**Background**

Narrow vineyards are too tight for a tractor, so growers hoe by hand or spray. Our start-up wants a tracked, driverless electric weeding robot that works between the rows and under the vines. Its first units must be with growers next season; after that we plan 40 a year. We have a fabrication and machining workshop with a paint line. Suppliers of castings, mouldings, forgings, extrusions, springs and electronics are in reach.

**Goals**

- Weed rows 1.0 to 1.5 m apart, cutting 10 to 45 mm below the surface.
- Work at 2 km/h, and climb 20% while weeding.
- Carry and lift 250 kg of tools, with their centre 0.4 m behind the point where their bar is held.
- Weed for 5 hours on a charge, and recharge within 10 hours from a 230 V, 16 A socket.
- Spare the trunks: push on the bark with no more than 160 N at the normal setting. A fixed stone must not bend the tool.
- Show its state above vines 1.6 m high.

**Constraints**

- Body no wider than 0.8 m, tools excluded. No higher than 1.8 m for transport.
- No more than 1,050 kg with its weeding tools. Mean ground pressure under 50 kPa with the heaviest tools.
- 48 V system with 6 kW of drive power.
- Existing tools clamp to a 63.5 mm square bar.
- Protective stops to ISO 13849, PL d. If it touches something ahead, it must stop before its soft front is used up.
- Mud, dust, rain, and 35 °C in summer.
- A farm mechanic must be able to change a battery or drive motor without dismantling the upper machine. A dead robot must be towable.
- Parts and labour under €35,000 each; dedicated tooling under €10,000 in all.

**Design reasoning**

**What the row and the slope ask**

1. **Pull.** With tools the robot weighs 933 kg, or 9.15 kN. A 20% slope takes 1.8 kN and rolling, at 10%, 0.9 kN. Two blades at 600 N and three tines at 400 N add 2.4 kN. That makes 5.1 kN.

2. **Turning.** Slewing on 688 mm of ground contact takes 0.7 × 9,150 × 0.688 / 4 = 1,100 N m. Over tracks 500 mm apart that is 2.2 kN each. With half the slope and rolling load, one track needs 3.6 kN with the tools up.

**Two drives in 281 mm**

3. **Motors lie lengthwise.** The hull is 281 mm wide inside. A 3 kW motor with brake and encoder is 323 mm long, so not even one fits across. Two right-angle reducers, 138 mm wide each, stand side by side, and the motors point to the tail.

4. **Torque.** 9.55 N m through 50:1 gives about 450 N m after losses. At a radius of 103 mm that is 4.4 kN a track, 8.7 kN in all. The motors could peak at 750 N m, above the reducer's 600 N m rating, so the inverters are set to stop at 600. That still gives 5.8 kN a track, against the 3.6 kN for turning.

5. **Output shaft.** The sprocket overhangs two 30209 taper roller bearings in a turned housing. Taken at mid-bearing, the outer one sees about twice the track's load.

6. **Bogies.** Four pairs of rollers a side on a rigid beam would lift the hull by the full height of each bump. Two bogies rocking ±3° halve this for bumps up to 13 mm. A screw tensions the rear idler, and 60 disc springs let it recoil from a trapped stone.

**Holding tools level**

7. **Parallelogram lift.** A single 760 mm arm would tip the tools 6° for 80 mm of ground. Over the 0.7 m from gauge wheels to tines, that is about 75 mm of depth. Two equal links keep the pole's angle.

8. **Cylinder.** It acts 253 mm from the upper link's pivot when the lift is lowest. 2,450 N × 760 / 253 = 7.4 kN, against 12 kN rated; the rest lifts the linkage. Its 186 mm stroke takes 10 s. A 60 mm slot at its foot lets the tools float on their wheels.

9. **Pole.** The 63.5 mm bar has a 4 mm wall in S355. At the socket's mouth, 2,450 N × 425 mm over 17,000 mm³ gives 61 MPa, against 355 at yield. Receiver tube of 76.2 × 5.9 takes it with 0.9 mm of play in an unmachined bore.

**Cutting to the trunk**

10. **Yielding blades.** Each blade swings 40° on a sprung stem. The spring's lever shortens as its force grows from 600 to 970 N, so torque stays between 33 and 41 N m. Near the tip, 290 mm out, that is 114 to 141 N on the bark. Sliders move each blade out by 200 mm; four collar seats set depths of 5 to 50 mm.

11. **Stones.** An M6 bolt shears at about 9.6 kN. Its 84 mm lever against the foot's 465 mm makes that 1.7 kN at the foot. The 28.5 mm stem of 42CrMo4 then bends with about 310 MPa at its lower bush. It would yield only at 3.7 kN.

**Energy, air and stops**

12. **Batteries.** Three 51.2 V, 105 Ah modules hold 16.1 kWh. Two stand in the front cabinet. The third lies in the tail: all three in front would leave the rear bogies light with no tool on.

13. **Cooling.** Two filtered fans blow through cabinet and hull. The estimated 1,230 W of loss at rated power, over 73 W/K, gives 17 K. The inverters use the hull sides as heat sinks.

14. **Leads.** The rail's 210 A runs in 70 mm² cable through a 300 A fuse, an isolator and two contactors. All hood and mast leads pass one plug and hang along the hinge line. The cylinder's lead lies in a free turn above its deck gland.

15. **Stopping.** A PL d controller reads the stop button and bumper switches on two channels. At 0.65 m/s, 50 ms of reaction and 0.6 g of braking use 32 + 36 = 68 mm. The bumper gives 80 mm. Down a 20% slope only 0.4 g is left: 32 + 54 = 86 mm. So the safety controller caps the speed at 0.6 m/s, for 30 + 46 = 76 mm, with the 100 mm foam pad in reserve.

16. **Mast.** With its lights the mast reaches 2.07 m, too tall for transport, so it folds back by 93°.

**Making 40 a year without moulds**

The tooling limit rules out a cast hull and an injection-moulded canopy.

- Hull, deck, lift plates, cabinet: laser-cut S235, folded where needed and welded. Hull sides are 9.5 mm; cabinet skins 2.3 mm. Deck, tail frame, tow eye and bogie stops are S355.
- Track beams, lift arms, square sleeves: sawn tube.
- Pivot bosses: turned, welded in, then reamed in line, so weld distortion doesn't reach the bores.
- Rollers, idlers, housings: turned C45 with ground bearing seats. Lift and bogie pins, idler and wheel axles: 42CrMo4. Roller axles: C45.
- Sprockets, blades, shares: 450 HB plate, laser-cut.
- Tines: flat bar, bent soft, then hardened.
- Canopy: routed ASA sheet.
- Bought: tracks, gearmotors, cylinder, batteries, inverters, controller, bearings, seals, latch and gas struts.

**Assembly, and getting back in**

1. Weld and paint the hull, lift, hood, mast and tool frames.
2. Fit idlers, track slides and bumper.
3. Bolt on deck and guards; pin the lift together.
4. Fit rack and lower cabinet.
5. Bring gearmotors in through the open tail; fit outputs, sprockets and bogies, and lever on the tracks.
6. Slide in inverters and hull battery; close the tail on its gasket.
7. Fit cabinet batteries and both trays.
8. Wire hood and mast on the bench, set them on, then fit door, pole and tools.

The tail plate comes off by six bolts. Once its four bolts are undone from below, the hull battery slides out, and the inverters after it; a gearmotor follows once that side's track, front bogie and output housing are off. Cabinet batteries slide out forward with hood up and door and apron off.

**Check against the brief**

- Rows 1.0 to 1.5 m: met; blade tips span about 1.14 to 1.54 m.
- Depth 10 to 45 mm: met by the blades, in steps from 5 to 50 mm, and by the tines, which run about 40 mm below the gauge wheels with the pole level. Their lower bend has a radius of 95 mm: one of 110 mm would take them 15 × 1.57 = 24 mm deeper, and miss it. For shallow work the wheels go down by one 25 mm seat, which brings the tines to 15 mm and leaves the blades 25 mm at most.
- 2 km/h: 2.16 km/h at the tracks as capped, which leaves 7% for slip; to be tested. The drives could do 2.3, but the cap can rise only with a longer bumper stroke.
- 20% while weeding: drives meet it, 8.7 kN against 5.1. It needs a grip of 0.57, so wet grass is to be tested. If it slips, the tines must come off, which leaves the middle of the row unweeded: 0.44 is then enough.
- 250 kg: lift and pole meet it. Uphill at 20%, with the lift low, the robot rocks back onto its bogie stops; the centre of mass stays an estimated 70 mm ahead of the last roller. To be tested. A hard start could lift the front, so the inverters hold every start to 0.5 m/s²: with the centre of mass an estimated 0.45 m up, that takes 0.5 / 9.81 × 450 = 23 mm of the 70. A stop while backing downhill brakes far harder, so the safety controller caps backing at 0.2 m/s: that can raise the centre of mass by 0.2² / (2 × 9.81) = 2 mm, and tipping takes 70² / (2 × 450) = 5 mm.
- 5 hours: 14.5 kWh usable at 2.4 kW gives 6 hours on the level; to be tested.
- Recharge: 315 Ah at the charger's 35 A takes 9 hours of the 10. The slower end of the charge isn't in that: it must be worked out, then tested.
- Bark force: met only near the blade's tip, with 141 N at most. Missed further in: a trunk that meets the blade less than 256 mm from the stem's axis can feel more than 160 N. The hardest spring setting exceeds 160 N. The normal setting's torque must come down to 160 N times the shortest distance at which a trunk can meet the blade, still to be worked out. Hard soil will then fold the blade sooner, so how well it still weeds is to be tested.
- Stones: met by calculation for the blades; shear test to follow. The tines have no shear bolt and must spring over a stone; their stress in doing so has to be calculated before they are tested.
- Visible above vines: met, lights start at 1.86 m. The positioning antenna reaches only 1.33 m, so reception in full leaf is to be tested. If it's poor, the antenna needs a taller post.
- Width: met, 0.70 m of 0.8. Transport height: met, 1.56 m of 1.8. To fold the mast, the lift must first be partly lowered and the top link screwed in. The tools then hang low, so a ramp has to be taken with the mast up or the tools off.
- Mass: met, 933 kg of 1,050. Mean ground pressure: met, 10.8 kN / 0.248 m² = 44 kPa of 50; the rear carries more.
- 48 V, 6 kW: met, by two 48 V motors of 3 kW.
- 63.5 mm bar: met, the pole's own size.
- PL d: designed for; each stop function has still to be calculated to ISO 13849, and tested. Stopping distance: 76 of 80 mm rests on an assumed reaction and grip, and leaves out the travel that trips the switch; to be measured.
- Weather and 35 °C: seals and cooling to be tested. The hull's 35 + 17 = 52 °C has yet to be compared with the limits of battery and inverters.
- Service: met through the tail and front. Towing: met, with a tow eye and latching brake releases under the deck hatch.
- Cost: not costed. Laser-cut plate, stock tube and the routed canopy serve both limits, but quotes must show it before release.
- Next season, then 40 a year: not shown; suppliers' lead times and workshop hours are needed.
- Known weakness: the lift's parking pin has no sensor; left in, it stalls the cylinder. The pin withstands that, with 360 MPa at the cylinder's peak force against 650 at yield.

**Open points**

Not yet in the model that follows:

- Softer blade springing: it holds up the robot's release.

design.py (build123d, millimetres) builds the pieces and their assembly, and ends with product, the parts list, where each made piece names the folder of its shop programs. Part 1 of 7:

FILE: design.py
"""Tracked vineyard weeding robot with rear lift and tool pole. x points forward, y left, z up; the cabinet's back is at x = 0."""
import math
from collections import defaultdict
from contextlib import contextmanager

from build123d import *


# Stock
SKIN, SHEET, PLATE_5, PLATE_6, PLATE_8, PLATE_10, PLATE_13, PLATE_19 = 2.28, 3.04, 4.76, 6.35, 7.94, 9.53, 12.7, 19.05
BEND_RADIUS = {SKIN: 2.5, SHEET: 3.2, PLATE_5: 5.5, PLATE_6: 8, PLATE_10: 12.5}
PITCH = {3: 0.5, 4: 0.7, 5: 0.8, 6: 1, 8: 1.25, 10: 1.5, 12: 1.75, 16: 2, 20: 2.5, 24: 3}
CLEAR = {3: 3.4, 4: 4.5, 5: 5.5, 6: 6.6, 8: 9, 10: 11, 12: 13.5, 16: 17.5}
RIGHT, LEFT = SIDES = (-1, 1)

# Pivots: 20 mm pins in flanged composite bushes
PIN_BORE, PIN_D, BUSH_OD, BUSH_FLANGE_D, BUSH_FLANGE = 20, 19.94, 23, 30, 1.5
BOSS_D, BOSS_HOLE = 34.925, 35.2
FLAG_REACH, FLAG_SCREW, AXLE_D, AXLE_THREAD = 38, 6, 19.98, {12: 21, 16: 25}
PIN_PROUD, SADDLE_PIN_PROUD = 0.6, 0.9  # a pin's shoulder stands proud by more than its plates scatter in thickness
SHOULDER_D, SHOULDER_L, SMALL_BUSH_OD, SMALL_BUSH_L, SMALL_BUSH_FLANGE = 10, 16, 12, 12, (18, 1)  # light pivots: ISO 7379 screws in composite bushes
FLOAT_SLOT, WASHER_M6 = 20.4, 1.6
LOCK_WASHERS = {5: (5.3, 9, 0.6), 6: (6.4, 10, 0.7), 8: (8.4, 13, 0.8)}  # ribbed conical washers, pressed flat; each hides under its screw's head
SHORT_SPACER, IDLER_SPACER, ROLLER_SPACER, LONG_SPACER, SEAL_LAND, SEAL_W = 4.1, 6.9, 12.4, 14, 25, 7

# Running gear: rubber track 180 x 72 x 34
TRACK_Y, TRACK_W, TRACK_LINKS = 250, 180, 34
BELT, LUG, CORD = 18, 27, 8
HORN_IN, HORN_OUT, HORN_H, WINDOW_W = 13, 31, 26, 22
WHEEL_R, AXLE_Z, SPROCKET_X, IDLER_X = 95, 226, 140, -728
TEETH, TOOTH_H = 9, 15
ROLLER_R, ROLLER_IN, ROLLER_OUT, ROLLER_SINK = 75, 35, 66, 0.5  # the loaded rollers sink into the rubber
ROLLER_Z = LUG + BELT + ROLLER_R - ROLLER_SINK
ROLLER_HUB, ROLLER_SEAT, ROLLER_BEARING_W, BEARING_OD, ROLLER_BORE, ROLLER_DISH = 27, 35, 20.6, 47, 40, 1.5
IDLER_HALF, IDLER_BEARING_W, IDLER_BEARING_OD, IDLER_SEAL_W = 24.4, 15, 52, 5
IDLER_BORE, HUB_BORE, CENTRING_PLAY, CENTRING_LAND = 44, 36, 0.3, 2  # between the two bearings of an idler or a gauge wheel
BALL_SEAT, IDLER_SEAT, HUB_SEAT, TAPER_SEAT = 46.98, 51.98, 41.98, 84.96  # bores for pressed outer rings, N7 and P7
BOGIE_X, BOGIE_HALF, BOGIE_IN, BOGIE_H, BOGIE_ROCK = (-508, -68), 124, 68, 60, 3
BOGIE_OUT = BOGIE_IN + PLATE_8
BOGIE_BOSS = 132
BOGIE_STOP_AT, BOGIE_STOP = 80, (40, 31)
BOGIE_STOP_Z = ROLLER_Z + BOGIE_H / 2 / math.cos(math.radians(BOGIE_ROCK)) + (BOGIE_STOP_AT + BOGIE_STOP[0] / 2) * math.tan(math.radians(BOGIE_ROCK))
# Beam, pole socket and sleeves are receiver tube, drawn to size with no seam in the bore: the next size down slides in with 0.9 of play.
BEAM, BEAM_WALL, BEAM_REAR, BEAM_FRONT = 63.5, 5.9, -555, -52
BEAM_WINDOW = (-390, -270, 40)
SLIDER, SLIDER_WALL, SLIDER_REAR, SLIDER_FRONT = 50.8, 4, -615, -423
# Recoil: 60 disc springs in series, 246 long when free, hold 8.2 kN as fitted, which is above the rated pull on the idler, and give 33 more
RECOIL_DISCS, RECOIL_STACK, RECOIL_BOLT, RECOIL_WASHER = 60, 213, (24, 280), 4
TENSION_HEAD, TENSION_THREAD, TENSION_D, TENSION_TAP = 76, 100, 38.1, 49
TENSION_HEAD_X = BEAM_FRONT - RECOIL_STACK - TENSION_HEAD
TENSION_LOCK_HOLE, TENSION_LOCK_AT = 10.1, 8
BALL_PIN_D, BALL_PIN_L, BALL_PIN_SHOULDER, BALL_PIN_HANDLE = 10, 49.6, (14, 2.5), (40, 15, 15)
TENSION_TRAVEL = BEAM_REAR - SLIDER_REAR
RAIL_W, RAIL_H, RAIL_WALL, RAIL_L, RAIL_X = 50.8, 25.4, 6.35, 540, -300
SLIDE_W, SLIDE_H, SLIDE_SCREWS, SLIDE_SEAT, RAIL_DRAINS = 19.05, 38.1, (-220, 0, 220), 20, (-240, -80, 80, 240)

# Hull
HULL_Y, HULL_REAR, HULL_BOTTOM, DECK_Z, FLANGE_Y, DECK_BOLT_Y = 150, -800, 145, 450, 205, 183
HULL_IN, HULL_TOP, HULL_FLOOR = HULL_Y - PLATE_10, DECK_Z - PLATE_10, HULL_BOTTOM + PLATE_10
HULL_END = HULL_REAR + PLATE_10  # floor and sides end here, on the tail frame
DECK_BOLTS, RACK_BOLTS = (-760, -540, -290, -60), (60, 235, 420, 530)
BULKHEAD_X, NOSE_Z, NOSE_H, DRAINS = 553, 362, 44, (-330, 440)
HATCH_X, HATCH, HATCH_OPENING, GASKET, GASKET_SQUEEZED = -500, (360, 200), (300, 140), 2, WASHER_M6
HATCH_SCREWS = [(x, y) for x in (-165, 0, 165) for y in (-85, 85)]
TAIL_Z, TAIL_OPENING_Z, TAIL_FLARE, TAIL_LUG, TAIL_GASKET, TAIL_SQUEEZED = (130, 448), (159, 430), (170, 400), (104, 397), 2.5, 2
TAIL_BOLTS = [(y, 143) for y in (-120, -40, 40, 120)] + [(side * 124, 415) for side in SIDES]
TAIL_FACE, TOW_Z, TOW_REACH, TOW_HOLE = HULL_REAR - TAIL_SQUEEZED - PLATE_19, 250, 45, 32
SKID_X, SKID_L, SKID_W = -575, 400, 290
OUTLET_Z, OUTLET, OUTLET_FILTER, OUTLET_SCREWS, FILTER_DEPTH = 375, (180, 100), (220, 130), (200, 110), 18
# One of the three modules lies in the hull's tail, so that the robot stands on all four bogies with no tool on.
HULL_BATTERY_X, HULL_BATTERY, HULL_BATTERY_BOLTS, HULL_POLE_Y, HULL_HANDLE_Y = -614, (350, 270, 225), (260, 210), 52, 85
RUNNER_W, RUNNER_TOP = 30, HULL_FLOOR + PLATE_6

# Track drive, with distances along y from the robot's middle
RATIO, REDUCER_W, REDUCER_BACK = 50, 138, 130
REDUCER_Y = HULL_IN - REDUCER_W / 2
HOUSING_D, HOUSING_FLANGE_D, HOUSING_FLANGE, HOUSING_PCD, HOUSING_IN, HOUSING_OUT = 100, 150, 10, 128, 137.5, 224
TAPER_BORE, TAPER_OD, TAPER_W, CONE_IN, CONE_OUT, SEAL_D, SEAL_Y = 45, 85, 20.75, 148, 212, 60, 215
TAPER_CONE_W, TAPER_CUP_W, TAPER_ROLLER, TAPER_ROLLERS, TAPER_ANGLE, TAPER_LEAN, TAPER_APEX, TAPER_REACH = 19, 16, 9.4, 19, 14.931, 13.06, -129.426, 143.826  # bearing 30209
SHAFT_D, SHAFT_END, SHAFT_FLANGE_D, SHAFT_FLANGE_IN, SHAFT_PILOT, SPROCKET_PCD = 40, 36, 94, 226, 45, 72
SPROCKET_IN = TRACK_Y - PLATE_19 / 2
KEY_L, KEY_Y, SHIM, WEDGE_WASHER = 90, 88, 1, 3.4
MOTOR_SQUARE, MOTOR_SPIGOT, MOTOR_SHAFT, MOTOR_BOLTS, MOTOR_L, BRAKE_L, ENCODER_L = 130, 110, 24, 102.5, 230, 58, 35
RELEASE_AT, RELEASE_L, RELEASE_CRANK, RELEASE_W, RELEASE_LEAN, RELEASE_SWING = (76, -30), 89, 110, 10, 17, 25
RELEASE_FORK, RELEASE_SWITCH = (32, 22, 36), (18, 14, 11)

# Cabinet
CAB_L, CAB_Y, CAB_END_Y, CAB_TOP, CREASE_REAR, CREASE_FRONT = 575, 318, 290, 1130, 110, 470
CAB_PLAN = ((0, CAB_END_Y), (CREASE_REAR, CAB_Y), (CREASE_FRONT, CAB_Y), (CAB_L, CAB_END_Y))
PANEL_Y, NOSE_X = CAB_END_Y - 2.25, CAB_L - SKIN - PLATE_10
SEAM_REAR, SEAM_FRONT, SEAM_H = 891, 627, 13
ARCH_Z, ARCH_X, CHIN_X, CHIN_Z, REAR_SILL = 402, 294, 332, 228, 456
HOOD_PIVOT, HOOD_OPEN, HINGE_BOSS, HINGE_Y, HINGE_FOOT, HINGE_HEEL, HINGE_TOP = (-14, SEAM_REAR - SEAM_H), 50, 26, 245, 790, 45, 960
HINGE_OUT = HINGE_Y + PLATE_13
STRUT_FOOT, STRUT_HEAD, STRUT_SEAT_Y = (125, 778), (255, 985), CAB_Y - SKIN - PLATE_13
STRUT_L, STRUT_STROKE, STRUT_RISE, STRUT_END, STRUT_TUBE, STRUT_ROD = 385, 150, 11, 20, (18, 192), (8, 187)
STRUT_BRACKET_AT, STRUT_BRACKET_SCREWS = 63, (26, 74)
LATCH_Z, LATCH_CASE, LATCH_SCREWS, LATCH_FLOOR, LATCH_DROP, LATCH_BOSS, LATCH_SQUARE = 740, (112, 122, 10), (90, 100), 2.5, 28, (30, 24), 8
LATCH_GRIP, LATCH_STEM, LATCH_REACH, LATCH_BAR, LATCH_BACK = (76, 16), 10, 42, 7, LATCH_BOSS[1] + 3
HOOK_R, STRIKER_D, STRIKER_L, STRIKER_PLATE = 47, 9.525, 28, (40, 102)
APRON_Y, APRON_Z, APRON_SCREW, FRAME_GAP, FRAME_SILL, SILL_TOP = 283, (570, SEAM_FRONT - SEAM_H), (264, 580), 245, 462, 480
DOOR_SEAL_Y, DOOR_SEAL_Z, DOOR_SEAL_W, DOOR_SEAL_H, SEAL_BAR_H = 284, (446, 598), 9.525, 7, 15.875
SEAL_BAR_L, SEAL_POST_L = 2 * DOOR_SEAL_Y, DOOR_SEAL_Z[1] - DOOR_SEAL_Z[0] - 2 * DOOR_SEAL_W
HOOD_PLUG_AT, HOOD_PLUG, HOOD_PLUG_SCREWS = (50, 1068), (52, 74, 44), 94
DOOR_X, DOOR_Y, DOOR_BOTTOM, DOOR_TOP = 598, 289, 231, 603
DOOR_LOCK, DOOR_BOLT_Y, DOOR_WASHER, DOOR_NOTCH_Y, DOOR_NOTCH, NOSE_SCREW_Y = (259, 530), 45, 2, 115, (45, 35), 110
GRIP_Z, GRIP_W, GRIP_H, GRIP_DEPTH, GRIP_RIM = 560, 180, 32, 14, 5
LAMP_Y, LAMP_Z, LAMP_SCREWS = 218, 988, 70
SOCKET_AT, ISOLATOR_AT, BUTTONS_AT, INLET_AT = (110, 803), (187, 821), ((-206, 795), (-206, 845)), (-140, 812)  # on the rear panel, as (y, z)
ISOLATOR_D, ISOLATOR_SCREWS, BUTTON_D, BUTTON_TRAVEL, INLET_D, INLET_DEPTH, INLET_SCREWS = 56, (60, 60), 22, 3, 56, 30, (70, 70)
FAN_Y, FAN_Z, FAN_SIDE, FAN_DEPTH, FAN_HUB, FAN_SCREWS = 195, 1045, 120, 38, 54, (105, 105)  # on the hood's back
FAN_FILTER, FAN_FILTER_SCREWS, FAN_FILTER_RECESS = (170, 150), 148, 132
COVER_Y, COVER_W, COVER_TOP, COVER_L, COVER_FOOT, COVER_TAB, COVER_SCREWS = 168, 92, 550, 140, 190, 26, 56
GUARD_IN, GUARD_OUT, GUARD_KNEE, GUARD_TIP, GUARD_LIP, FLAP_LIP = 120, 347, -812, (-890, 236), 42, 20
GUARD_TOP, GUARD_WINDOWS = DECK_Z + SHEET, (-645, -385, -130)

# Battery rack to IEC 60297 (19 inch, 3 U modules)
RACK_Y, RACK_OPENING, RACK_HOLES, RACK_FRONT, RACK_TOP = 258, 450, 465, 470, 935
RACK_FOOT = HULL_TOP + PLATE_5
RAIL_LEVELS, POWER_LEVEL, TRAY_LEVEL = (471, 610), 757, 925
RACK_RAIL = (50.8, 25.4, 3.2)
BATTERY, BATTERY_SCREWS, BATTERY_POLE_Y = (440, 442, 133), 57, 120
RACK_SCREW_Z = [z + BATTERY[2] / 2 + end * BATTERY_SCREWS / 2 for z in RAIL_LEVELS for end in SIDES]
REAR_SCREW_Z = (RACK_SCREW_Z[0], 860)
TRAY_X, TRAY_SIZE, TRAY_SCREWS = 236, (430, 500), (260, 424)
POWER_X, POWER_SIZE = 260, (380, 446)
TRAY_TOP, POWER_TOP = TRAY_LEVEL + PLATE_8, POWER_LEVEL + PLATE_8
LANE_X, LANE_Y, DUCT_X, DUCT, RISER = 17, (13, 39, 65), 509, (78, 272), (497, 262)  # ways through the rack's floor for cables and air
RELEASE_LANE, TRAY_LANES = (LANE_X, -91), ((TRAY_X, -160), (TRAY_X, -80))

# Electric units: where each stands, and the spacing of its screws
CHARGER_AT, CHARGER_SCREWS = (236, 135), (300, 120)
COMPUTER_AT, COMPUTER_SCREWS = (120, -40), (170, 100)
RECEIVER_AT, RECEIVER_SCREWS = (120, -160), (130, 60)
BOX_AT, BOX_SIZE, BOX_SCREWS, BOX_WALL = (335, -88), (140, 200, 60), (100, 220), 4
BOARD_SIZE, BOARD_SCREWS, BOARD_T, BOARD_POST, BOARD_PLUG_X = (100, 160), (90, 150), 1.6, 14, 40
BOARD_HOLES = [(0, 0)] + [(i * BOARD_SCREWS[0] / 2, j * BOARD_SCREWS[1] / 2) for i in SIDES for j in SIDES]
GLAND_Y, GLAND_Z = (-60, -20, 20, 60), 38
GLANDS = [(1, y) for y in GLAND_Y] + [(-1, GLAND_Y[-1])]
INVERTER_AT, INVERTER_SCREWS, INVERTER_H, STUD_PITCH = (-370, 325), (160, 96), 62, 26  # on each side wall of the hull, as (x, z)
DRIVER_AT, DRIVER_SCREWS = (215, -170), (130, 60)
CONVERTER_AT, CONVERTER_SCREWS = (340, -65), (170, 60)
CONTROLLER_AT, CONTROLLER_SCREWS, CONTROLLER_H = (368, -168), (130, 50), 50
FUSE_BOX_AT, FUSE_BOX_SCREWS, UNIT_H = (400, 53), (60, 120), 66
MINUS_AT, MINUS_SCREWS, MINUS_H = (105, -20), (40, 236), 40
FUSE_AT, SWITCHGEAR_SCREWS, STUD_Y, STUD_Z = (400, 166), 70, 14, 56
# Both contactors and the fuse box's input stand in one row, so that two equal copper links join them: 119 mm2 for 210 A.
FUSE_BOX_POST, POST_PAD, POST_THREAD, LINK_PITCH, COPPER_LINK = (-49, 17), 52, 16, 42, (64, 25)
INPUT_AT = (FUSE_BOX_AT[0] + FUSE_BOX_POST[0], FUSE_BOX_AT[1] + FUSE_BOX_POST[1])
CONTACTORS_AT = [(INPUT_AT[0] + STUD_Y - k * (LINK_PITCH + 2 * STUD_Y), INPUT_AT[1]) for k in (2, 1)]
MAIN_LUG_PALM, MAIN_LUG_REACH, MAIN_LUG_BARREL = 4, 50, 16.5
SWITCHGEAR_FEET = [(x, y + end * SWITCHGEAR_SCREWS / 2) for x, y in (FUSE_AT, *CONTACTORS_AT) for end in SIDES]
POWER_UNITS = (("Fuse box", FUSE_BOX_AT, FUSE_BOX_SCREWS), ("Minus bar", MINUS_AT, MINUS_SCREWS), ("Lift driver", DRIVER_AT, DRIVER_SCREWS), ("Converter", CONVERTER_AT, CONVERTER_SCREWS),
               ("Safety controller", CONTROLLER_AT, CONTROLLER_SCREWS))
PANEL_EARTH, RACK_EARTH, LUG_SEAT, LUG_T, LUG_REACH, LUG_BARREL = (SKIN, -75, INLET_AT[1]), (SKIN + SHEET, -240, 885), 6.2, 0.8, 15, 4

# Bumper
GUIDE_X, GUIDE_Y, GUIDE_Z, SENSOR_Y = (416, 504), 222, 283, 186
GUIDE_TUBE, BUMPER_SPRING_D, BUMPER_WIRE = (GUIDE_X[0] - 3, 598), 46, 3.5
BAR_X, BAR_REAR, BAR_Y, BAR_BOTTOM, BAR_TOP = 724, 687, 255, 215, 317
BUMPER_ARM_X, BUMPER_ARM_IN, BUMPER_ARM_TOP = 590, 193, 336
PAD_Y, PAD_DEPTH, PAD_H, PAD_Z, PAD_BEVEL, PAD_BLEND = 350, 100, 108, 250, (22, 16), 20
GUIDE_SHAFT_REAR = GUIDE_TUBE[0] - BUSH_FLANGE
BUMPER_TRAVEL = BUMPER_ARM_X - GUIDE_X[1] - PLATE_6
BAR_HALF, KNUCKLE_X, KNUCKLE, KNUCKLE_PIN, KNUCKLE_HOLE, KNUCKLE_SLOT = 245, 698.5, 22.225, 10, 10.6, 8
BAR_Z, KNUCKLE_L, END_PLATE_X = (BAR_BOTTOM + BAR_TOP) / 2, BAR_TOP - BAR_BOTTOM - 2 * PLATE_5 - 1, KNUCKLE_X - KNUCKLE / 2 - PLATE_6
BUMPER_SPRING_L = END_PLATE_X - GUIDE_X[1] - PLATE_6

# Roof bracket and mast
ROOF_Y, ROOF_TOP, ROOF_REAR, ROOF_SHOULDER, ROOF_STEP, ROOF_NOSE, ROOF_NOSE_Y, ROOF_RIM = 100, 1192, 10, 430, 470, 560, 60, 3
ROOF_SCREWS = [(x, y) for x in (130, 440) for y in (-65, 65)]
ROOF_GLAND_X, ROOF_GLAND_Y, ROOF_GLAND_HOLE, ROOF_NOTCH, BONDED_SEAL = 80, (-52, -26, 0, 26, 52), 12.2, (97, 66), 1
MAST_SWITCH_AT, MAST_SWITCH_TAB_Y = (ROOF_GLAND_X, 1230), 72
ANTENNA_LEAD, ANTENNA_PLUG_Z = (467, -25), -8
STOP_LEAD, STOP_GLAND_Z, POST_SOCKET, POST_SPIGOT, POST_CLAMP_Z = (440, 0), 30, (44, 45), (20, 18), 36
STOP_X, STOP_SCREWS, ANTENNA_X, POST_H, STUB_AT = 323, 70, 522, 80, (522, 122)
HINGE, MAST_LEAN, MAST_FOLD, MAST_LIFT = (60, 1165), 9, 93, -145
LEG_W, LEG_D, LEG_WALL, LEG_IN, LEG_FOOT, LEG_PORTS = 19.05, 38.1, 2, 102, 20, (70, 560)
HEAD_X, HEAD_TOP, HEAD_Y, CAN_SCREWS = 160, 1780, 162, 36
LEG_TOP = (HEAD_TOP - PLATE_6 - HINGE[1]) / math.cos(math.radians(MAST_LEAN))
QUADRANT_IN, QUADRANT_OUT, LOCK_ANGLE = 100, 125, 115
LOCK_D, LOCK_HOLE, LOCK_HEAD, LOCK_CLIP, LOCK_TIP, LOCK_LEAD_IN, LOCK_GUIDE = 9.525, 10.5, (17, 5), 3, 10, 2.5, (12.7, 1.2)
FRICTION_D, HINGE_SPRINGS, HINGE_WASHER, HINGE_SLEEVE, ARCH_BOLT = 36, 3.4, 2.5, 15.875, 32
LOCK_CLIP_HOLE, PARK_CLIP_HOLE = 2.5, 4.5
LOCK_R = (QUADRANT_IN + QUADRANT_OUT) / 2
EAR_IN, EAR_HOLE, HANDLE_AT, HANDLE_D = 85, (6, 1295), (-3, 1322), 15.875
CANOPY_X, CANOPY_L, CANOPY_W, CANOPY_T, CANOPY_EDGE, CANOPY_RISE = 160, 660, 200, 20, 12, 10
CANOPY_SCREWS = [(x, y) for x in (-65, 65) for y in (-50, 50)]
CANOPY_RIM_SCREWS = [(x, y) for x in (-250, -130, 130, 250) for y in (-78, 78)]

# Lift: pivots as (x, z), with the lift fully raised
LINK_L, LIFT_ANGLE = 760, 39.5
ARM_PIVOT, LINK_PIVOT, CYLINDER_PIVOT = (-265, 503), (-89, 779), (-270, 572)
LINK_RUN = (-LINK_L * math.cos(math.radians(LIFT_ANGLE)), LINK_L * math.sin(math.radians(LIFT_ANGLE)))
ARM_END = (ARM_PIVOT[0] + LINK_RUN[0], ARM_PIVOT[1] + LINK_RUN[1])
LINK_END = (LINK_PIVOT[0] + LINK_RUN[0], LINK_PIVOT[1] + LINK_RUN[1])
APEX, EAR, PARK_AT = (LINK_END[0], LINK_END[1] + 100), (-1031, 1076), (-732, 1173)
EAR_SLOT = ((-1033, 1040), (-1033, 1012))  # takes the top link in place of the hole above it, for a mower that has to follow the ground
PARK_D, PARK_HOLE, PARK_HEAD, PARK_LUG, PARK_OUT, PARK_CLIP_OUT = 19, 19.6, (28, 6), 28, 78, 55
FLOAT, FLOAT_ANGLE = 60, 146  # the slot for the cylinder's foot, which lies along the cylinder at working height
ROD_EYE = (95 - LINK_L, -50)  # in the upper link's frame
BASE_IN, TOWER_IN, ROCKER_IN, BASE_TOP, BASE_REAR = 106, 40, 27.5, 528, -716
ARM_W, ARM_H, ARM_WALL, ARM_Y, ARM_OVER = 44.45, 50.8, 6.35, 77.75, 32
ARM_BOSS, ARM_EYE, LINK_BOSS, LINK_EYE, ROCKER_BOSS = 51.5, 47, 76, 50.8, 72
LINK_W, CROSS_PLATE_AT, CROSS_PLATE_L, ARM_TAB, HORN_BOLT = 38.1, -305, 115, (28, 40), (153, 103)
CYLINDER_TUBE_END, CYLINDER_CAP, BALL_W, TOP_LINK_TRAVEL = 430, 14, 46, 40
TOP_LINK_L = math.dist(APEX, EAR)
TOP_LINK_SHANK = 165  # from the lower eye to the collar: screwed right out, 63 of it stay in the barrel
SOCKET, SOCKET_WALL, SOCKET_REAR, SOCKET_FRONT, SOCKET_ROD_X = 76.2, 5.9, -975, -745, -790

# Pole and tools
POLE, POLE_WALL, POLE_Z, POLE_FRONT, POLE_REAR = 63.5, 4, 815, -750, -2120
POLE_HOLES, POLE_HOLE = [-1035 - 45 * k for k in range(24)], 12.3
WHEEL_CLAMP_BOLTS, BLADE_CLAMP_BOLTS, TINE_CLAMP_BOLTS = POLE_HOLES[0:3], POLE_HOLES[6:10:3], POLE_HOLES[11:14:2]
CLAMP_TOP, CLAMP_GAP, BAR_CORNER = POLE_Z + 37, POLE + 1.2, 5
CROSSBAR, CROSSBAR_L, CROSSBAR_AT, STEM_LEAN = 38.1, 520, (-1070, 752), 6
BAR_SLEEVE, STEM_SLEEVE, SLEEVE_WALL, CENTRE_SLEEVE_L, SLIDER_SLEEVE_L, SLIDER_Y, SET_SCREWS, CENTRE_SCREWS = 50.8, 44.45, 5.9, 150, 90, 195, 50, 116
STEM, STEM_Y, STEM_UP, STEM_DOWN, STEM_SLEEVE_L, DIMPLE = 31.75, 212, 75, 333, 100, 3
STEM_SEATS = [SET_SCREWS * (1 - k / 2) for k in range(10)]  # depth settings
CROSSBAR_SEATS = [side * y for side in SIDES for y in (CENTRE_SCREWS / 2, *[SLIDER_Y + SET_SCREWS * (1 - k / 2) for k in range(7)])]  # width settings
STEM_BACK = (BAR_SLEEVE + STEM_SLEEVE) / 2
HUB_L, HUB_D, HUB_FLANGE, HUB_FLANGE_D, HUB_PCD, TYRE_R, TYRE_W = 80, 52, 8, 100, 76, 116, 90
HUB_GAP, HUB_RECESS, HUB_BEARING_W, HUB_BEARING_OD, HUB_CAP = 15, 9, 12, 42, (7, 16)
DISH = ((HUB_D / 2 + 0.5, 0), (66, 0), (88, 34), (104, 42))  # outside of the dish, as (r, z)
BLADE_ARM, BLADE_ARM_AT, BLADE_ARM_L, SWIVEL_Y, SWIVEL_LEAN, SWIVEL_SWING = 44.45, (-1345, 752), 570, 350, 8, 40
SWIVEL_D, SWIVEL_BORE, SWIVEL_DOWN, SWIVEL_UP = 47.6, 35, 55, 62
SWIVEL_BUSH, SWIVEL_BUSH_FLANGE, SWIVEL_BUSH_FLANGE_D, SWIVEL_CORD, GREASE_GROOVE = 22, 3, 40, 4, (3, 15.3)
ARM_SCREWS_Y, ARM_SLIDER_L = 245, 304
ARM_SLIDER_SEATS = [ARM_SCREWS_Y + SET_SCREWS * (1 - k) / 2 for k in range(11)]  # each blade goes out by 200, for rows of 1.0 to 1.5 m
SHEAR_PLATE, SHEAR_BOLTS, SHEAR_HOLE = (120, 50), 84, 6.1
SHEAR_Y = SWIVEL_Y - SWIVEL_D / 2 - PLATE_10
BLADE_SHAFT_D, BLADE_SHAFT_DOWN, BLADE_TILT, BLADE_SWEEP, COLLAR_D, COLLAR_H = 28.5, 465, 25, 45, 50.8, 20
SEAT_D, SEAT_DEPTHS, DEPTH_STEPS = 10.3, (2.5, 6), (0, 15, 30, 45)  # seats of the lower and the upper collar: the edge runs 50 to 5 below the gauge wheels
LEVER_Z, LEVER_REACH, LEVER_W, LEVER_AT, STOP_PLATE_Z = SWIVEL_UP + SWIVEL_BUSH_FLANGE + 0.3, 60, 32, 135, 30  # angles are those of the left blade
STOP_POST_D, STOP_POST_R, BUFFER_D, BUFFER_L = 15.875, 50, 30, 34
BUFFER_ANGLE = math.degrees(math.asin((BUFFER_D + LEVER_W) / 2 / STOP_POST_R))
# When the blade flies out again, a pad on the lever's tail, which points forward, lands on the return buffer
RETURN_R, RETURN_D, RETURN_FITTED, RETURN_STUD, LEVER_TAIL, STOP_PAD = 45, 40, 36.5, (8, 23), 74, (50, 44)
RETURN_Y, RETURN_Z = -LEVER_W / 2 - PLATE_6 - RETURN_FITTED, LEVER_Z + PLATE_10 / 2
BLADE_SPRING_D, BLADE_WIRE, BLADE_SPRING_L, BLADE_SPRING_FROM, BLADE_SPRING_WAY = 42, 5.5, 185, 72, 215
SPRING_GUIDE_D, SPRING_GUIDE_L, SPRING_GUIDE_FLANGE, SPRING_GUIDE_BORE, SPRING_LUG_W, SPRING_LUG_HOLE = 28.5, 232, (44, 8), (12.7, 90), 54, 30.2
EYE_BOLT_L, EYE_D, EYE_W = 120, 25, 14  # DIN 444 M12
BLADE_SPRING_Z = LEVER_Z + PLATE_10 + 1.5 + EYE_W / 2
BLADE_L, BLADE_W, BLADE_HEEL, BLADE_CORNER, BLADE_BEVEL, BLADE_BOLTS = 355, 70, 52, 24, 25, (-30, 30)
TINE_W, TINE_BAR, TINE_BAR_AT, TINE_Y, TINE_BOLTS = 31.75, 44.45, (-1800, 668), (-285, 0, 285), (-11, 11)
TINE_START = 38  # below the bar's middle
TINE_PATH = ((65, -90, 75), (0, -180, 110), (105, 125, 95), (110, 0, 0))  # straight, then a turn to the left and its radius
SHARE_BOLTS = (25, 60)  # from the tine's end


# ---------------------------------------------------------------- sketches and places used throughout
def outline(*corners):
    """A face through corners (u, v) or (u, v, radius)."""
    with BuildSketch() as face:
        Polygon(*[corner[:2] for corner in corners], align=None)
        for u, v, radius in (corner for corner in corners if len(corner) > 2):
            fillet(face.vertices().sort_by_distance((u, v, 0))[0], radius)
    return face.sketch


def inset(points, distance):
    """The open polyline that runs at that distance to the left of points."""
    normals = [Vector(a[1] - b[1], b[0] - a[0]).normalized() for a, b in zip(points, points[1:])]
    pairs = zip(normals[:1] + normals, normals + normals[-1:])
    return [tuple(Vector(*point[:2]) + (m + n) * (distance / (1 + m.dot(n))))[:2] for point, (m, n) in zip(points, pairs)]


def folded(points, thickness, radius=None):
    """The section of a folded sheet: one face follows points, and the metal lies to its left."""
    radius, near, far = radius or BEND_RADIUS[thickness], list(points), inset(points, thickness)
    for k, (a, b, c) in enumerate(zip(points, points[1:], points[2:]), 1):
        turns_left = (b[0] - a[0]) * (c[1] - b[1]) > (b[1] - a[1]) * (c[0] - b[0])
        near[k], far[k] = (*b, radius + thickness * turns_left), (*far[k], radius + thickness * (not turns_left))
    return outline(*near, *reversed(far))


def lip(start, end, outward, face, depth, thickness):
    """A square flange along the edge start to end of a sheet whose outer face looks along face; the edge is the flange's outer corner."""
    plane = Plane(origin=start, x_dir=outward, z_dir=Vector(outward).cross(Vector(face)))
    section = plane * folded([(0, -depth), (0, 0), (-BEND_RADIUS[thickness] - thickness - 1, 0)], thickness)
    return Solid.extrude(section.face(), Vector(end) - Vector(start))


def box_section(width, height, wall):
    with BuildSketch() as section:
        RectangleRounded(width, height, wall + 2)
        RectangleRounded(width - 2 * wall, height - 2 * wall, 2, mode=Mode.SUBTRACT)
    return section.sketch


def turned(*corners):
    """A lathe profile in the XZ plane through corners (r, z) or (r, z, chamfer)."""
    points = []
    for before, corner, after in zip(corners[-1:] + corners, corners, corners[1:] + corners[:1]):
        here = Vector(*corner[:2])
        points += [tuple(here + (Vector(*other[:2]) - here).normalized() * corner[2])[:2] for other in (before, after)] if len(corner) > 2 else [corner]
    return Plane.XZ * outline(*points)


def polar(centre, radius, angle):
    return centre[0] + radius * math.cos(math.radians(angle)), centre[1] + radius * math.sin(math.radians(angle))


def grid(centre, spacing):
    """The four corners of a screw pattern."""
    return [(centre[0] + i * spacing[0] / 2, centre[1] + j * spacing[1] / 2) for i in SIDES for j in SIDES]


def aim(point, way, x_dir=None):
    """The place that puts a piece's origin at point and its z axis along way."""
    return Location(Plane(origin=point, z_dir=way, x_dir=x_dir or ((0, 0, 1) if abs(Vector(way).normalized().X) > 0.9 else Vector(1, 0, 0) - Vector(way).normalized() * Vector(way).normalized().X)))


def across(spot, y, side=LEFT):
    """The place at (x, z) = spot whose z axis points to that side."""
    return aim((spot[0], y, spot[1]), (0, side, 0))


def level(spot, lean=0):
    """The frame at (x, z) = spot in the middle plane, with its top leaning forward."""
    return Location((spot[0], 0, spot[1]), (0, lean, 0))


def facet(side):
    """The outside of the cabinet's rear facet: x runs forward along it, z points out."""
    (x0, y0), (x1, y1) = CAB_PLAN[:2]
    return aim((x0, side * y0, 0), (y0 - y1, side * (x1 - x0), 0), (x1 - x0, side * (y1 - y0), 0))


def sides_of(ys, *rest):
    return [(side * ys, *rest) for side in SIDES]


STANDING = (Align.CENTER, Align.CENTER, Align.MIN)
HANGING = (Align.CENTER, Align.CENTER, Align.MAX)
ARM_FRAME, LINK_FRAME, MAST_FRAME = level(ARM_PIVOT, LIFT_ANGLE), level(LINK_PIVOT, LIFT_ANGLE), level(HINGE, MAST_LEAN)
ROD_PIVOT = tuple((LINK_FRAME * Pos(ROD_EYE[0], 0, ROD_EYE[1])).position)[::2]
CYLINDER_L = math.dist(CYLINDER_PIVOT, ROD_PIVOT)
STROKE = round(CYLINDER_L - math.dist(CYLINDER_PIVOT, (LINK_PIVOT[0] + ROD_EYE[0], LINK_PIVOT[1] + ROD_EYE[1])))
LOCK_AT = polar(HINGE, LOCK_R, LOCK_ANGLE)
ROLLER_X = [x + end * BOGIE_HALF for x in BOGIE_X for end in SIDES]
FLOAT_END = polar(CYLINDER_PIVOT, FLOAT, FLOAT_ANGLE)
COVER_SCREW_Y = [side * COVER_Y + end * COVER_SCREWS / 2 for side in SIDES for end in SIDES]
HUB_Y, HUB_SPACER = STEM_Y + STEM / 2 + HUB_GAP + HUB_L / 2, HUB_L - 2 * (HUB_RECESS + HUB_BEARING_W)
WHEEL_GRIP = STEM + HUB_GAP + HUB_L - HUB_RECESS + IDLER_SPACER
LEVER_PIN = polar((0, 0), LEVER_REACH, LEVER_AT)
STOP_POST_AT = polar((0, 0), STOP_POST_R, LEVER_AT + SWIVEL_SWING + BUFFER_ANGLE)
COLLAR_Z = (-SWIVEL_DOWN - SWIVEL_BUSH_FLANGE - 0.2 - COLLAR_H / 2, LEVER_Z + PLATE_10 + COLLAR_H / 2)
# The blade's edge lies level, though its stem leans: this is the blade's normal as the stem sees it, and the angle at which the stem is cut.
BLADE_NORMAL = (Rot(0, -SWIVEL_LEAN, 0) * Rot(0, 0, 90 + BLADE_SWEEP) * Rot(BLADE_TILT, 0, 0)).z_axis.direction
BLADE_CUT, STEM_TURN = BLADE_NORMAL.get_angle(Vector(0, 0, 1)), math.degrees(math.atan2(BLADE_NORMAL.Y, BLADE_NORMAL.X))


# ---------------------------------------------------------------- hull
def make_hull_side(side=LEFT):
    """Side plate with its top flange, on which deck and rack floor are bedded in sealant; it carries drive, inverter, track brackets and bumper guides."""
    knee = HULL_TOP - PLATE_10 - BEND_RADIUS[PLATE_10]
    with BuildPart() as plate:
        with BuildSketch(Plane.XZ.offset(-HULL_Y)):
            add(outline((HULL_END, knee), (HULL_END, HULL_BOTTOM), (CREASE_FRONT, HULL_BOTTOM), (NOSE_X, CHIN_Z - 7), (NOSE_X, knee)))
            with Locations(*grid(INVERTER_AT, INVERTER_SCREWS[::-1])):
                Circle(5 / 2, mode=Mode.SUBTRACT)
            with Locations((SPROCKET_X, AXLE_Z)):
                Circle(HOUSING_D / 2 + 0.3, mode=Mode.SUBTRACT)
                with PolarLocations(HOUSING_PCD / 2, 6):
                    Circle(CLEAR[10] / 2, mode=Mode.SUBTRACT)
        extrude(amount=PLATE_10)
        extrude(Plane.YZ.offset(HULL_END) * folded([(HULL_Y, knee - 1), (HULL_Y, HULL_TOP - PLATE_10), (FLANGE_Y, HULL_TOP - PLATE_10)], PLATE_10), NOSE_X - HULL_END)
        with Locations(*[(x, DECK_BOLT_Y, HULL_TOP) for x in DECK_BOLTS + RACK_BOLTS]):
            Hole(CLEAR[12] / 2, PLATE_10)
        if side == RIGHT:
            mirror(about=Plane.XZ, mode=Mode.REPLACE)
    return plate.part


def hull_ears():
    """The top corners of the bulkhead, which fill the gaps behind the side plates' bends."""
    radius = BEND_RADIUS[PLATE_10] + PLATE_10
    with BuildSketch() as ears:
        with Locations((0, HULL_TOP - 1)):
            Rectangle(2 * HULL_IN + radius, radius - 1, align=(Align.CENTER, Align.MAX))
        with Locations(*sides_of(HULL_IN + radius, HULL_TOP - radius)):
            Circle(radius, mode=Mode.SUBTRACT)
    return Plane.YZ * ears.sketch


def make_hull_floor():
    """Floor and chin in one folded plate."""
    with BuildPart() as floor:
        extrude(Plane.XZ * folded([(HULL_END, HULL_BOTTOM), (CREASE_FRONT, HULL_BOTTOM), (NOSE_X, CHIN_Z - 7)], PLATE_10), HULL_IN, both=True)
        with Locations(*[(x, y, HULL_FLOOR) for x, y in grid((HULL_BATTERY_X, 0), HULL_BATTERY_BOLTS)]):
            Hole(CLEAR[10] / 2, PLATE_10)
        with Locations(*[(x, 0, HULL_FLOOR) for x in DRAINS]):
            Hole(11 / 2, PLATE_10)
    return floor.part


def make_battery_runner():
    """The hull's battery slides in on two of these, which keep it off the floor's warmth and wet."""
    with BuildPart() as runner:
        with BuildSketch():
            RectangleRounded(HULL_BATTERY[0], RUNNER_W, 6)
            with GridLocations(HULL_BATTERY_BOLTS[0], 0, 2, 1):
                Circle(CLEAR[10] / 2, mode=Mode.SUBTRACT)
        extrude(amount=PLATE_6)
    return runner.part


def make_skid_plate():
    """Guards the hull's battery against stones and stumps; the heads of its bolts lie in the four holes."""
    with BuildPart() as plate:
        with BuildSketch():
            with Locations((SKID_X, 0)):
                RectangleRounded(SKID_L, SKID_W, 20)
            with Locations(*grid((HULL_BATTERY_X, 0), HULL_BATTERY_BOLTS)):
                Circle(16, mode=Mode.SUBTRACT)
        extrude(amount=-PLATE_13)
    return plate.part


def tail_rim(hole):
    """The face that frame and gasket share: it leaves the hull's whole width open, between a sill and two lugs."""
    (sill, lintel), (lug_y, lug_z) = TAIL_OPENING_Z, TAIL_LUG
    half = [(HULL_IN, sill), (HULL_IN, lug_z), (lug_y, lug_z, 8), (lug_y, lintel, 5)]
    with BuildSketch() as rim:
        add(outline(*sides_of(HULL_Y, TAIL_Z[0], 10), *sides_of(-HULL_Y, HULL_TOP)))
        add(outline(*half, *[(-y, *rest) for y, *rest in half[::-1]]), mode=Mode.SUBTRACT)
        with Locations(*TAIL_BOLTS):
            Circle(hole / 2, mode=Mode.SUBTRACT)
    return rim.sketch


def make_tail_frame():
    """Battery, inverters and gearmotors go in and out through it, with the deck on and the lift parked."""
    flare, foot = TAIL_FLARE
    with BuildPart() as frame:
        with BuildSketch(Plane.YZ):
            add(tail_rim(10))
            add(outline((HULL_Y, foot), (flare, foot + flare - HULL_Y), (flare, HULL_TOP), (HULL_Y, HULL_TOP)))
            mirror(about=Plane.YZ)
        extrude(amount=PLATE_10)
    return frame.part


def make_tail_gasket():
    """A washer in each hole takes the bolt's force, and limits the squeeze to 20%."""
    with BuildPart() as gasket:
        extrude(Plane.YZ * tail_rim(20.5), TAIL_GASKET, dir=(-1, 0, 0))
    return gasket.part

def make_tail_plate():
    """Closes the hull, takes the tow eye's pull, and keeps a knock from behind off the battery; the cooling air leaves by its window."""
    with BuildPart() as plate:
        with BuildSketch(Plane.YZ):
            with Locations((0, sum(TAIL_Z) / 2)):
                RectangleRounded(2 * HULL_Y, TAIL_Z[1] - TAIL_Z[0], 10)
            with Locations((0, OUTLET_Z)):
                RectangleRounded(*OUTLET, 10, mode=Mode.SUBTRACT)
            with Locations(*TAIL_BOLTS):
                Circle(CLEAR[10] / 2, mode=Mode.SUBTRACT)
        extrude(amount=PLATE_19)
        with Locations(*[aim((0, y, z), (1, 0, 0)) for y, z in grid((0, OUTLET_Z), OUTLET_SCREWS)]):
            Cylinder(5 / 2, 10, align=STANDING, mode=Mode.SUBTRACT)
            Cylinder(4.2 / 2, 12.4, align=STANDING, mode=Mode.SUBTRACT)
    return plate.part


def make_tow_eye():
    with BuildPart() as eye:
        with BuildSketch():
            add(outline((0, -70), (0, 70), (-TOW_REACH - 34, 24, 22), (-TOW_REACH - 34, -24, 22)))
            with Locations((-TOW_REACH, 0)):
                Circle(TOW_HOLE / 2, mode=Mode.SUBTRACT)
        extrude(amount=PLATE_19 / 2, both=True)
    return eye.part


def make_bulkhead():
    """Closes the hull's nose; it stands on the chin."""
    slope = math.atan2(CHIN_Z - 7 - HULL_BOTTOM, NOSE_X - CREASE_FRONT)
    foot = HULL_BOTTOM + (BULKHEAD_X + SHEET - CREASE_FRONT) * math.tan(slope) + PLATE_10 / math.cos(slope)
    with BuildPart() as panel:
        extrude(Plane.YZ * outline(*sides_of(HULL_IN, foot), *sides_of(-HULL_IN, HULL_TOP - 1)), SHEET, dir=(1, 0, 0))
        extrude(hull_ears(), SHEET, dir=(1, 0, 0))
    return panel.part


def make_nose_bar():
    with BuildPart() as bar:
        with BuildSketch(Plane.YZ):
            RectangleRounded(2 * HULL_Y + 16, NOSE_H, 4)
            with Locations(*sides_of(NOSE_SCREW_Y, 0), *sides_of(DOOR_BOLT_Y, 0)):
                Circle(8 / 2, mode=Mode.SUBTRACT)
        extrude(amount=PLATE_10)
    return bar.part


def make_chin_wing(side=LEFT):
    """Mud wall and underside of the cabinet, in front of a track."""
    path = [(ARCH_X - 5, HULL_TOP - 2), (CHIN_X, HULL_BOTTOM), (CREASE_FRONT, HULL_BOTTOM), (CAB_L - 4, CHIN_Z - 3)]
    edge = CAB_Y - 5
    wall, chin = [Plane(origin=(a[0], 0, a[1]), x_dir=(b[0] - a[0], 0, b[1] - a[1]), z_dir=(a[1] - b[1], 0, b[0] - a[0])) for a, b in (path[:2], path[2:])]
    with BuildPart() as wing:
        extrude(Plane.XZ.offset(-edge) * folded(path, SHEET), edge - HULL_Y)
        extrude(wall * outline((-1, HULL_Y - 1), (23, HULL_Y - 1), (23, FLANGE_Y + 2, 3), (-1, FLANGE_Y + 2)), 2 * SHEET, both=True, mode=Mode.SUBTRACT)
        extrude(chin * outline((4, edge), (math.dist(*path[2:]) + 1, CAB_END_Y - 4), (140, edge + 1), (4, edge + 1)), 2 * SHEET, both=True, mode=Mode.SUBTRACT)
        if side == RIGHT:
            mirror(about=Plane.XZ, mode=Mode.REPLACE)
    return wing.part


def make_track_bracket():
    """Cradles the track beam and carries a bogie's pivot."""
    seat, foot = AXLE_Z - BEAM / 2, ROLLER_Z + BOSS_D / 2
    inner, outer = TRACK_Y - BEAM / 2, TRACK_Y + BEAM / 2
    with BuildPart() as bracket:
        extrude(Plane.YZ * outline((HULL_Y, 160), (TRACK_Y - 58, 160, 6), (TRACK_Y - 58, foot), (TRACK_Y + 58, foot), (TRACK_Y + 58, 215, 30), (outer + 10, 232), (outer, 232), (outer, seat, 6),
                                   (inner, seat, 6), (inner, 252), (HULL_Y, 280)), PLATE_13 / 2, both=True)
    return bracket.part


def make_track_beam():
    rear, front, height = BEAM_WINDOW
    with BuildPart() as beam:
        extrude(Plane.YZ.offset(BEAM_REAR) * box_section(BEAM, BEAM, BEAM_WALL), BEAM_FRONT - BEAM_REAR)
        with BuildSketch(Plane.XZ):
            with Locations(((rear + front) / 2, 0)):
                RectangleRounded(front - rear, height, 8)
        extrude(amount=BEAM, both=True, mode=Mode.SUBTRACT)
    return beam.part


def make_thrust_plate():
    """Closes the beam's front end, and takes the recoil springs."""
    with BuildPart() as plate:
        with BuildSketch(Plane.YZ):
            RectangleRounded(BEAM - 6, BEAM - 6, 5)
            Circle(RECOIL_BOLT[0] / 2 + 0.3, mode=Mode.SUBTRACT)
        extrude(amount=PLATE_19)
    return plate.part


def make_slide_rail():
    with BuildPart() as rail:
        extrude(Plane.YZ * box_section(RAIL_W, RAIL_H, RAIL_WALL), RAIL_L / 2, both=True)
        with Locations(*[(x, 0, RAIL_H / 2) for x in SLIDE_SCREWS]):
            Hole(6 / 2, RAIL_WALL + 1)
        with Locations(*[across((x, 0), 0) for x in RAIL_DRAINS]):
            Hole(CLEAR[6] / 2)
    return rail.part


def make_track_slide():
    """Polyethylene strip that carries the track's upper run between its guide horns."""
    half = RAIL_L / 2
    with BuildPart() as slide:
        extrude(Plane.XZ * outline((-half, 0), (half, 0), (half - SLIDE_H, SLIDE_H), (SLIDE_H - half, SLIDE_H)), SLIDE_W / 2, both=True)
        with Locations(*[(x, 0, SLIDE_H) for x in SLIDE_SCREWS]):
            CounterBoreHole(8.2 / 2, 12.7 / 2, SLIDE_H - SLIDE_SEAT + 1.5)
    return slide.part


def make_boss(length, bore=BUSH_OD, *weld_chamfer):
    """A welded pivot boss, reamed in line afterwards; where its ends lie flush, the weld fills a chamfer and is dressed."""
    with BuildPart() as boss:
        revolve(turned((bore / 2, -length / 2, 0.5), (BOSS_D / 2, -length / 2, *weld_chamfer), (BOSS_D / 2, length / 2, *weld_chamfer), (bore / 2, length / 2, 0.5)), Axis.Z)
    return boss.part


def make_spacer(length, bore=PIN_BORE + 0.2, outside=25.4):
    with BuildPart() as spacer:
        revolve(turned((bore / 2, 0), (outside / 2, 0, 0.4), (outside / 2, length, 0.4), (bore / 2, length)), Axis.Z)
    return spacer.part


# ---------------------------------------------------------------- running gear
def make_bogie_plate():
    with BuildPart() as plate:
        with BuildSketch(Plane.XZ):
            SlotCenterToCenter(2 * BOGIE_HALF, BOGIE_H)
            with GridLocations(BOGIE_HALF, 0, 3, 1):
                Circle(PIN_BORE / 2, mode=Mode.SUBTRACT)
        extrude(amount=PLATE_8 / 2, both=True)
    return plate.part


def make_roller():
    """One of a pair of discs that run on either side of the guide horns; z is measured from the track's middle. Its bearing lies in grease between two lip seals."""
    seat, bore, groove, face = BALL_SEAT / 2, ROLLER_BORE / 2, ROLLER_SEAT + ROLLER_BEARING_W, ROLLER_OUT - ROLLER_DISH
    with BuildPart() as roller:
        revolve(turned((bore, ROLLER_HUB, 0.5), (28, ROLLER_HUB, 1), (28, ROLLER_IN), (ROLLER_R, ROLLER_IN, 3), (ROLLER_R, ROLLER_OUT, 3), (ROLLER_R - 9, ROLLER_OUT), (ROLLER_R - 10.5, face), (seat, face, 0.5),
                       (seat, groove + 1.85), (49.5 / 2, groove + 1.85), (49.5 / 2, groove), (seat, groove), (seat, ROLLER_SEAT), (bore, ROLLER_SEAT)), Axis.Z)
    return roller.part


def make_roller_axle():
    end, seat = BOGIE_OUT - 1, PIN_BORE / 2
    with BuildPart() as axle:
        revolve(turned((0, 0), (25.4 / 2, 0), (25.4 / 2, ROLLER_HUB - 2), (SEAL_LAND / 2, ROLLER_HUB - 0.5), (SEAL_LAND / 2, ROLLER_SEAT, 0.4), (seat, ROLLER_SEAT), (seat, end, 0.8),
                       (6, end), (6, end - 28), (5.1, end - 28), (5.1, end - 33), (0, end - 36)), Axis.Z)
        mirror(about=Plane.XY)
    return axle.part


def make_axle_bolt(shank, size, diameter):
    """An axle with a round head, which bears on z = 0, and a threaded end."""
    end = -shank - AXLE_THREAD[size]
    with BuildPart() as bolt:
        revolve(turned((0, 8), (15, 8, 1.5), (15, 0, 0.4), (diameter / 2, 0), (diameter / 2, -shank, 0.4), (size / 2, -shank), (size / 2, end, 0.7 * PITCH[size]), (0, end)), Axis.Z)
        with Locations(*sides_of(17, 0, 4)):
            Box(10, 30, 8, mode=Mode.SUBTRACT)  # flats for a 24 mm spanner
    return bolt.part


def make_clamping_axle(grip):
    """Its shank ends inside the last plate, so that the M16 nut, drawn to 80 N m, clamps plates, spacers and inner rings as one."""
    return make_axle_bolt(grip - 1, 16, AXLE_D)


def make_shouldered_pin(span, proud=PIN_PROUD):
    """Its shank passes both plates and stands proud of them: the M12 nut's washer seats on the pin's own shoulder, and squeezes nothing else."""
    return make_axle_bolt(span + proud, 12, PIN_D)


def make_idler():
    seat, bore, shoulder = IDLER_SEAT / 2, IDLER_BORE / 2, IDLER_SPACER / 2
    with BuildPart() as idler:
        revolve(turned((bore, 0), (WHEEL_R, 0), (WHEEL_R, 11, 3), (41, 11), (36, 16), (36, IDLER_HALF, 1), (seat, IDLER_HALF, 0.5), (seat, shoulder), (bore, shoulder)), Axis.Z)
        mirror(about=Plane.XY)
    return idler.part


def make_centring_spacer(length, hub_bore):
    """Lies between a wheel's inner rings. Its collar keeps it in line with them until the axle is in"""
    bore, land, collar, end = PIN_BORE / 2 + 0.1, SEAL_LAND / 2, hub_bore / 2 - CENTRING_PLAY, length / 2
    with BuildPart() as spacer:
        revolve(turned((bore, 0), (collar, 0), (collar, end - CENTRING_LAND, 0.4), (land, end - CENTRING_LAND), (land, end, 0.4), (bore, end, 0.6)), Axis.Z)
        mirror(about=Plane.XY)
    return spacer.part


def make_fork_plate():
    reach = SLIDER_REAR - IDLER_X
    with BuildPart() as plate:
        with BuildSketch(Plane.XZ):
            add(outline((-60, -44, 42), (reach - 45, -44, 30), (reach, -26), (reach, 26), (reach - 45, 44, 30), (-60, 44, 42)))
            Circle(PIN_BORE / 2, mode=Mode.SUBTRACT)
        extrude(amount=PLATE_8 / 2, both=True)
    return plate.part


def make_fork_yoke():
    with BuildPart() as yoke:
        with BuildSketch(Plane.YZ):
            Rectangle(SLIDER, 61)
            Circle(10, mode=Mode.SUBTRACT)  # drain
        extrude(amount=-PLATE_13)
    return yoke.part


def make_fork_slider():
    with BuildPart() as slider:
        extrude(Plane.YZ * box_section(SLIDER, SLIDER, SLIDER_WALL), SLIDER_FRONT - SLIDER_REAR)
    return slider.part


def make_tension_nut():
    with BuildPart() as nut:
        with BuildSketch():
            RectangleRounded(46, 46, 4)
            Circle(20 / 2, mode=Mode.SUBTRACT)
        extrude(amount=PLATE_19)
    return nut.part


def make_tension_screw():
    """M20-6g screw. The recoil bolt is bonded into its head, and turns it; the lock pin goes into one of two cross holes."""
    head, bolt, floor = TENSION_D / 2, RECOIL_BOLT[0] / 2, TENSION_HEAD - TENSION_TAP
    with BuildPart() as screw:
        revolve(turned((0, -TENSION_THREAD), (19.9 / 2, -TENSION_THREAD, 1.7), (19.9 / 2, -6), (8.2, -6), (8.2, 0), (head, 0, 0.5), (head, TENSION_HEAD, 0.5), (bolt, TENSION_HEAD),
                       (bolt, floor), (21 / 2, floor), (21 / 2, floor - 5), (0, floor - 11.3)), Axis.Z)
        with Locations(*[aim((0, 0, TENSION_LOCK_AT), way) for way in ((1, 0, 0), (0, 1, 0))]):
            Hole(TENSION_LOCK_HOLE / 2)
    return screw.part


def make_ball_lock_pin():
    """Its two balls, which a button in the handle lets in, are left off"""
    shoulder, height = BALL_PIN_SHOULDER
    with BuildPart() as pin:
        revolve(turned((0, -BALL_PIN_L), (BALL_PIN_D / 2, -BALL_PIN_L, 1.5), (BALL_PIN_D / 2, 0), (shoulder / 2, 0), (shoulder / 2, height), (0, height)), Axis.Z)
        with BuildSketch(Plane.XY.offset(height)):
            SlotOverall(*BALL_PIN_HANDLE[:2])
        extrude(amount=BALL_PIN_HANDLE[2])
        fillet(pin.edges().group_by(Axis.Z)[-1], 1.5)
        with Locations((0, 0, height + BALL_PIN_HANDLE[2])):
            Cylinder(4, 4, align=STANDING)
    return pin.part


def make_sprocket():
    tip = WHEEL_R + TOOTH_H
    with BuildPart() as sprocket:
        with BuildSketch():
            Circle(WHEEL_R)
            with PolarLocations(0, TEETH, start_angle=90):
                add(outline((WHEEL_R - 4, -18), (tip, -7, 4), (tip, 7, 4), (WHEEL_R - 4, 18)))
            Circle(SHAFT_PILOT / 2, mode=Mode.SUBTRACT)
            with PolarLocations(SPROCKET_PCD / 2, 6):
                Circle(CLEAR[12] / 2, mode=Mode.SUBTRACT)
            with PolarLocations(69, 6, start_angle=30):
                Circle(13, mode=Mode.SUBTRACT)  # lets mud out
        extrude(amount=PLATE_19)
    return sprocket.part
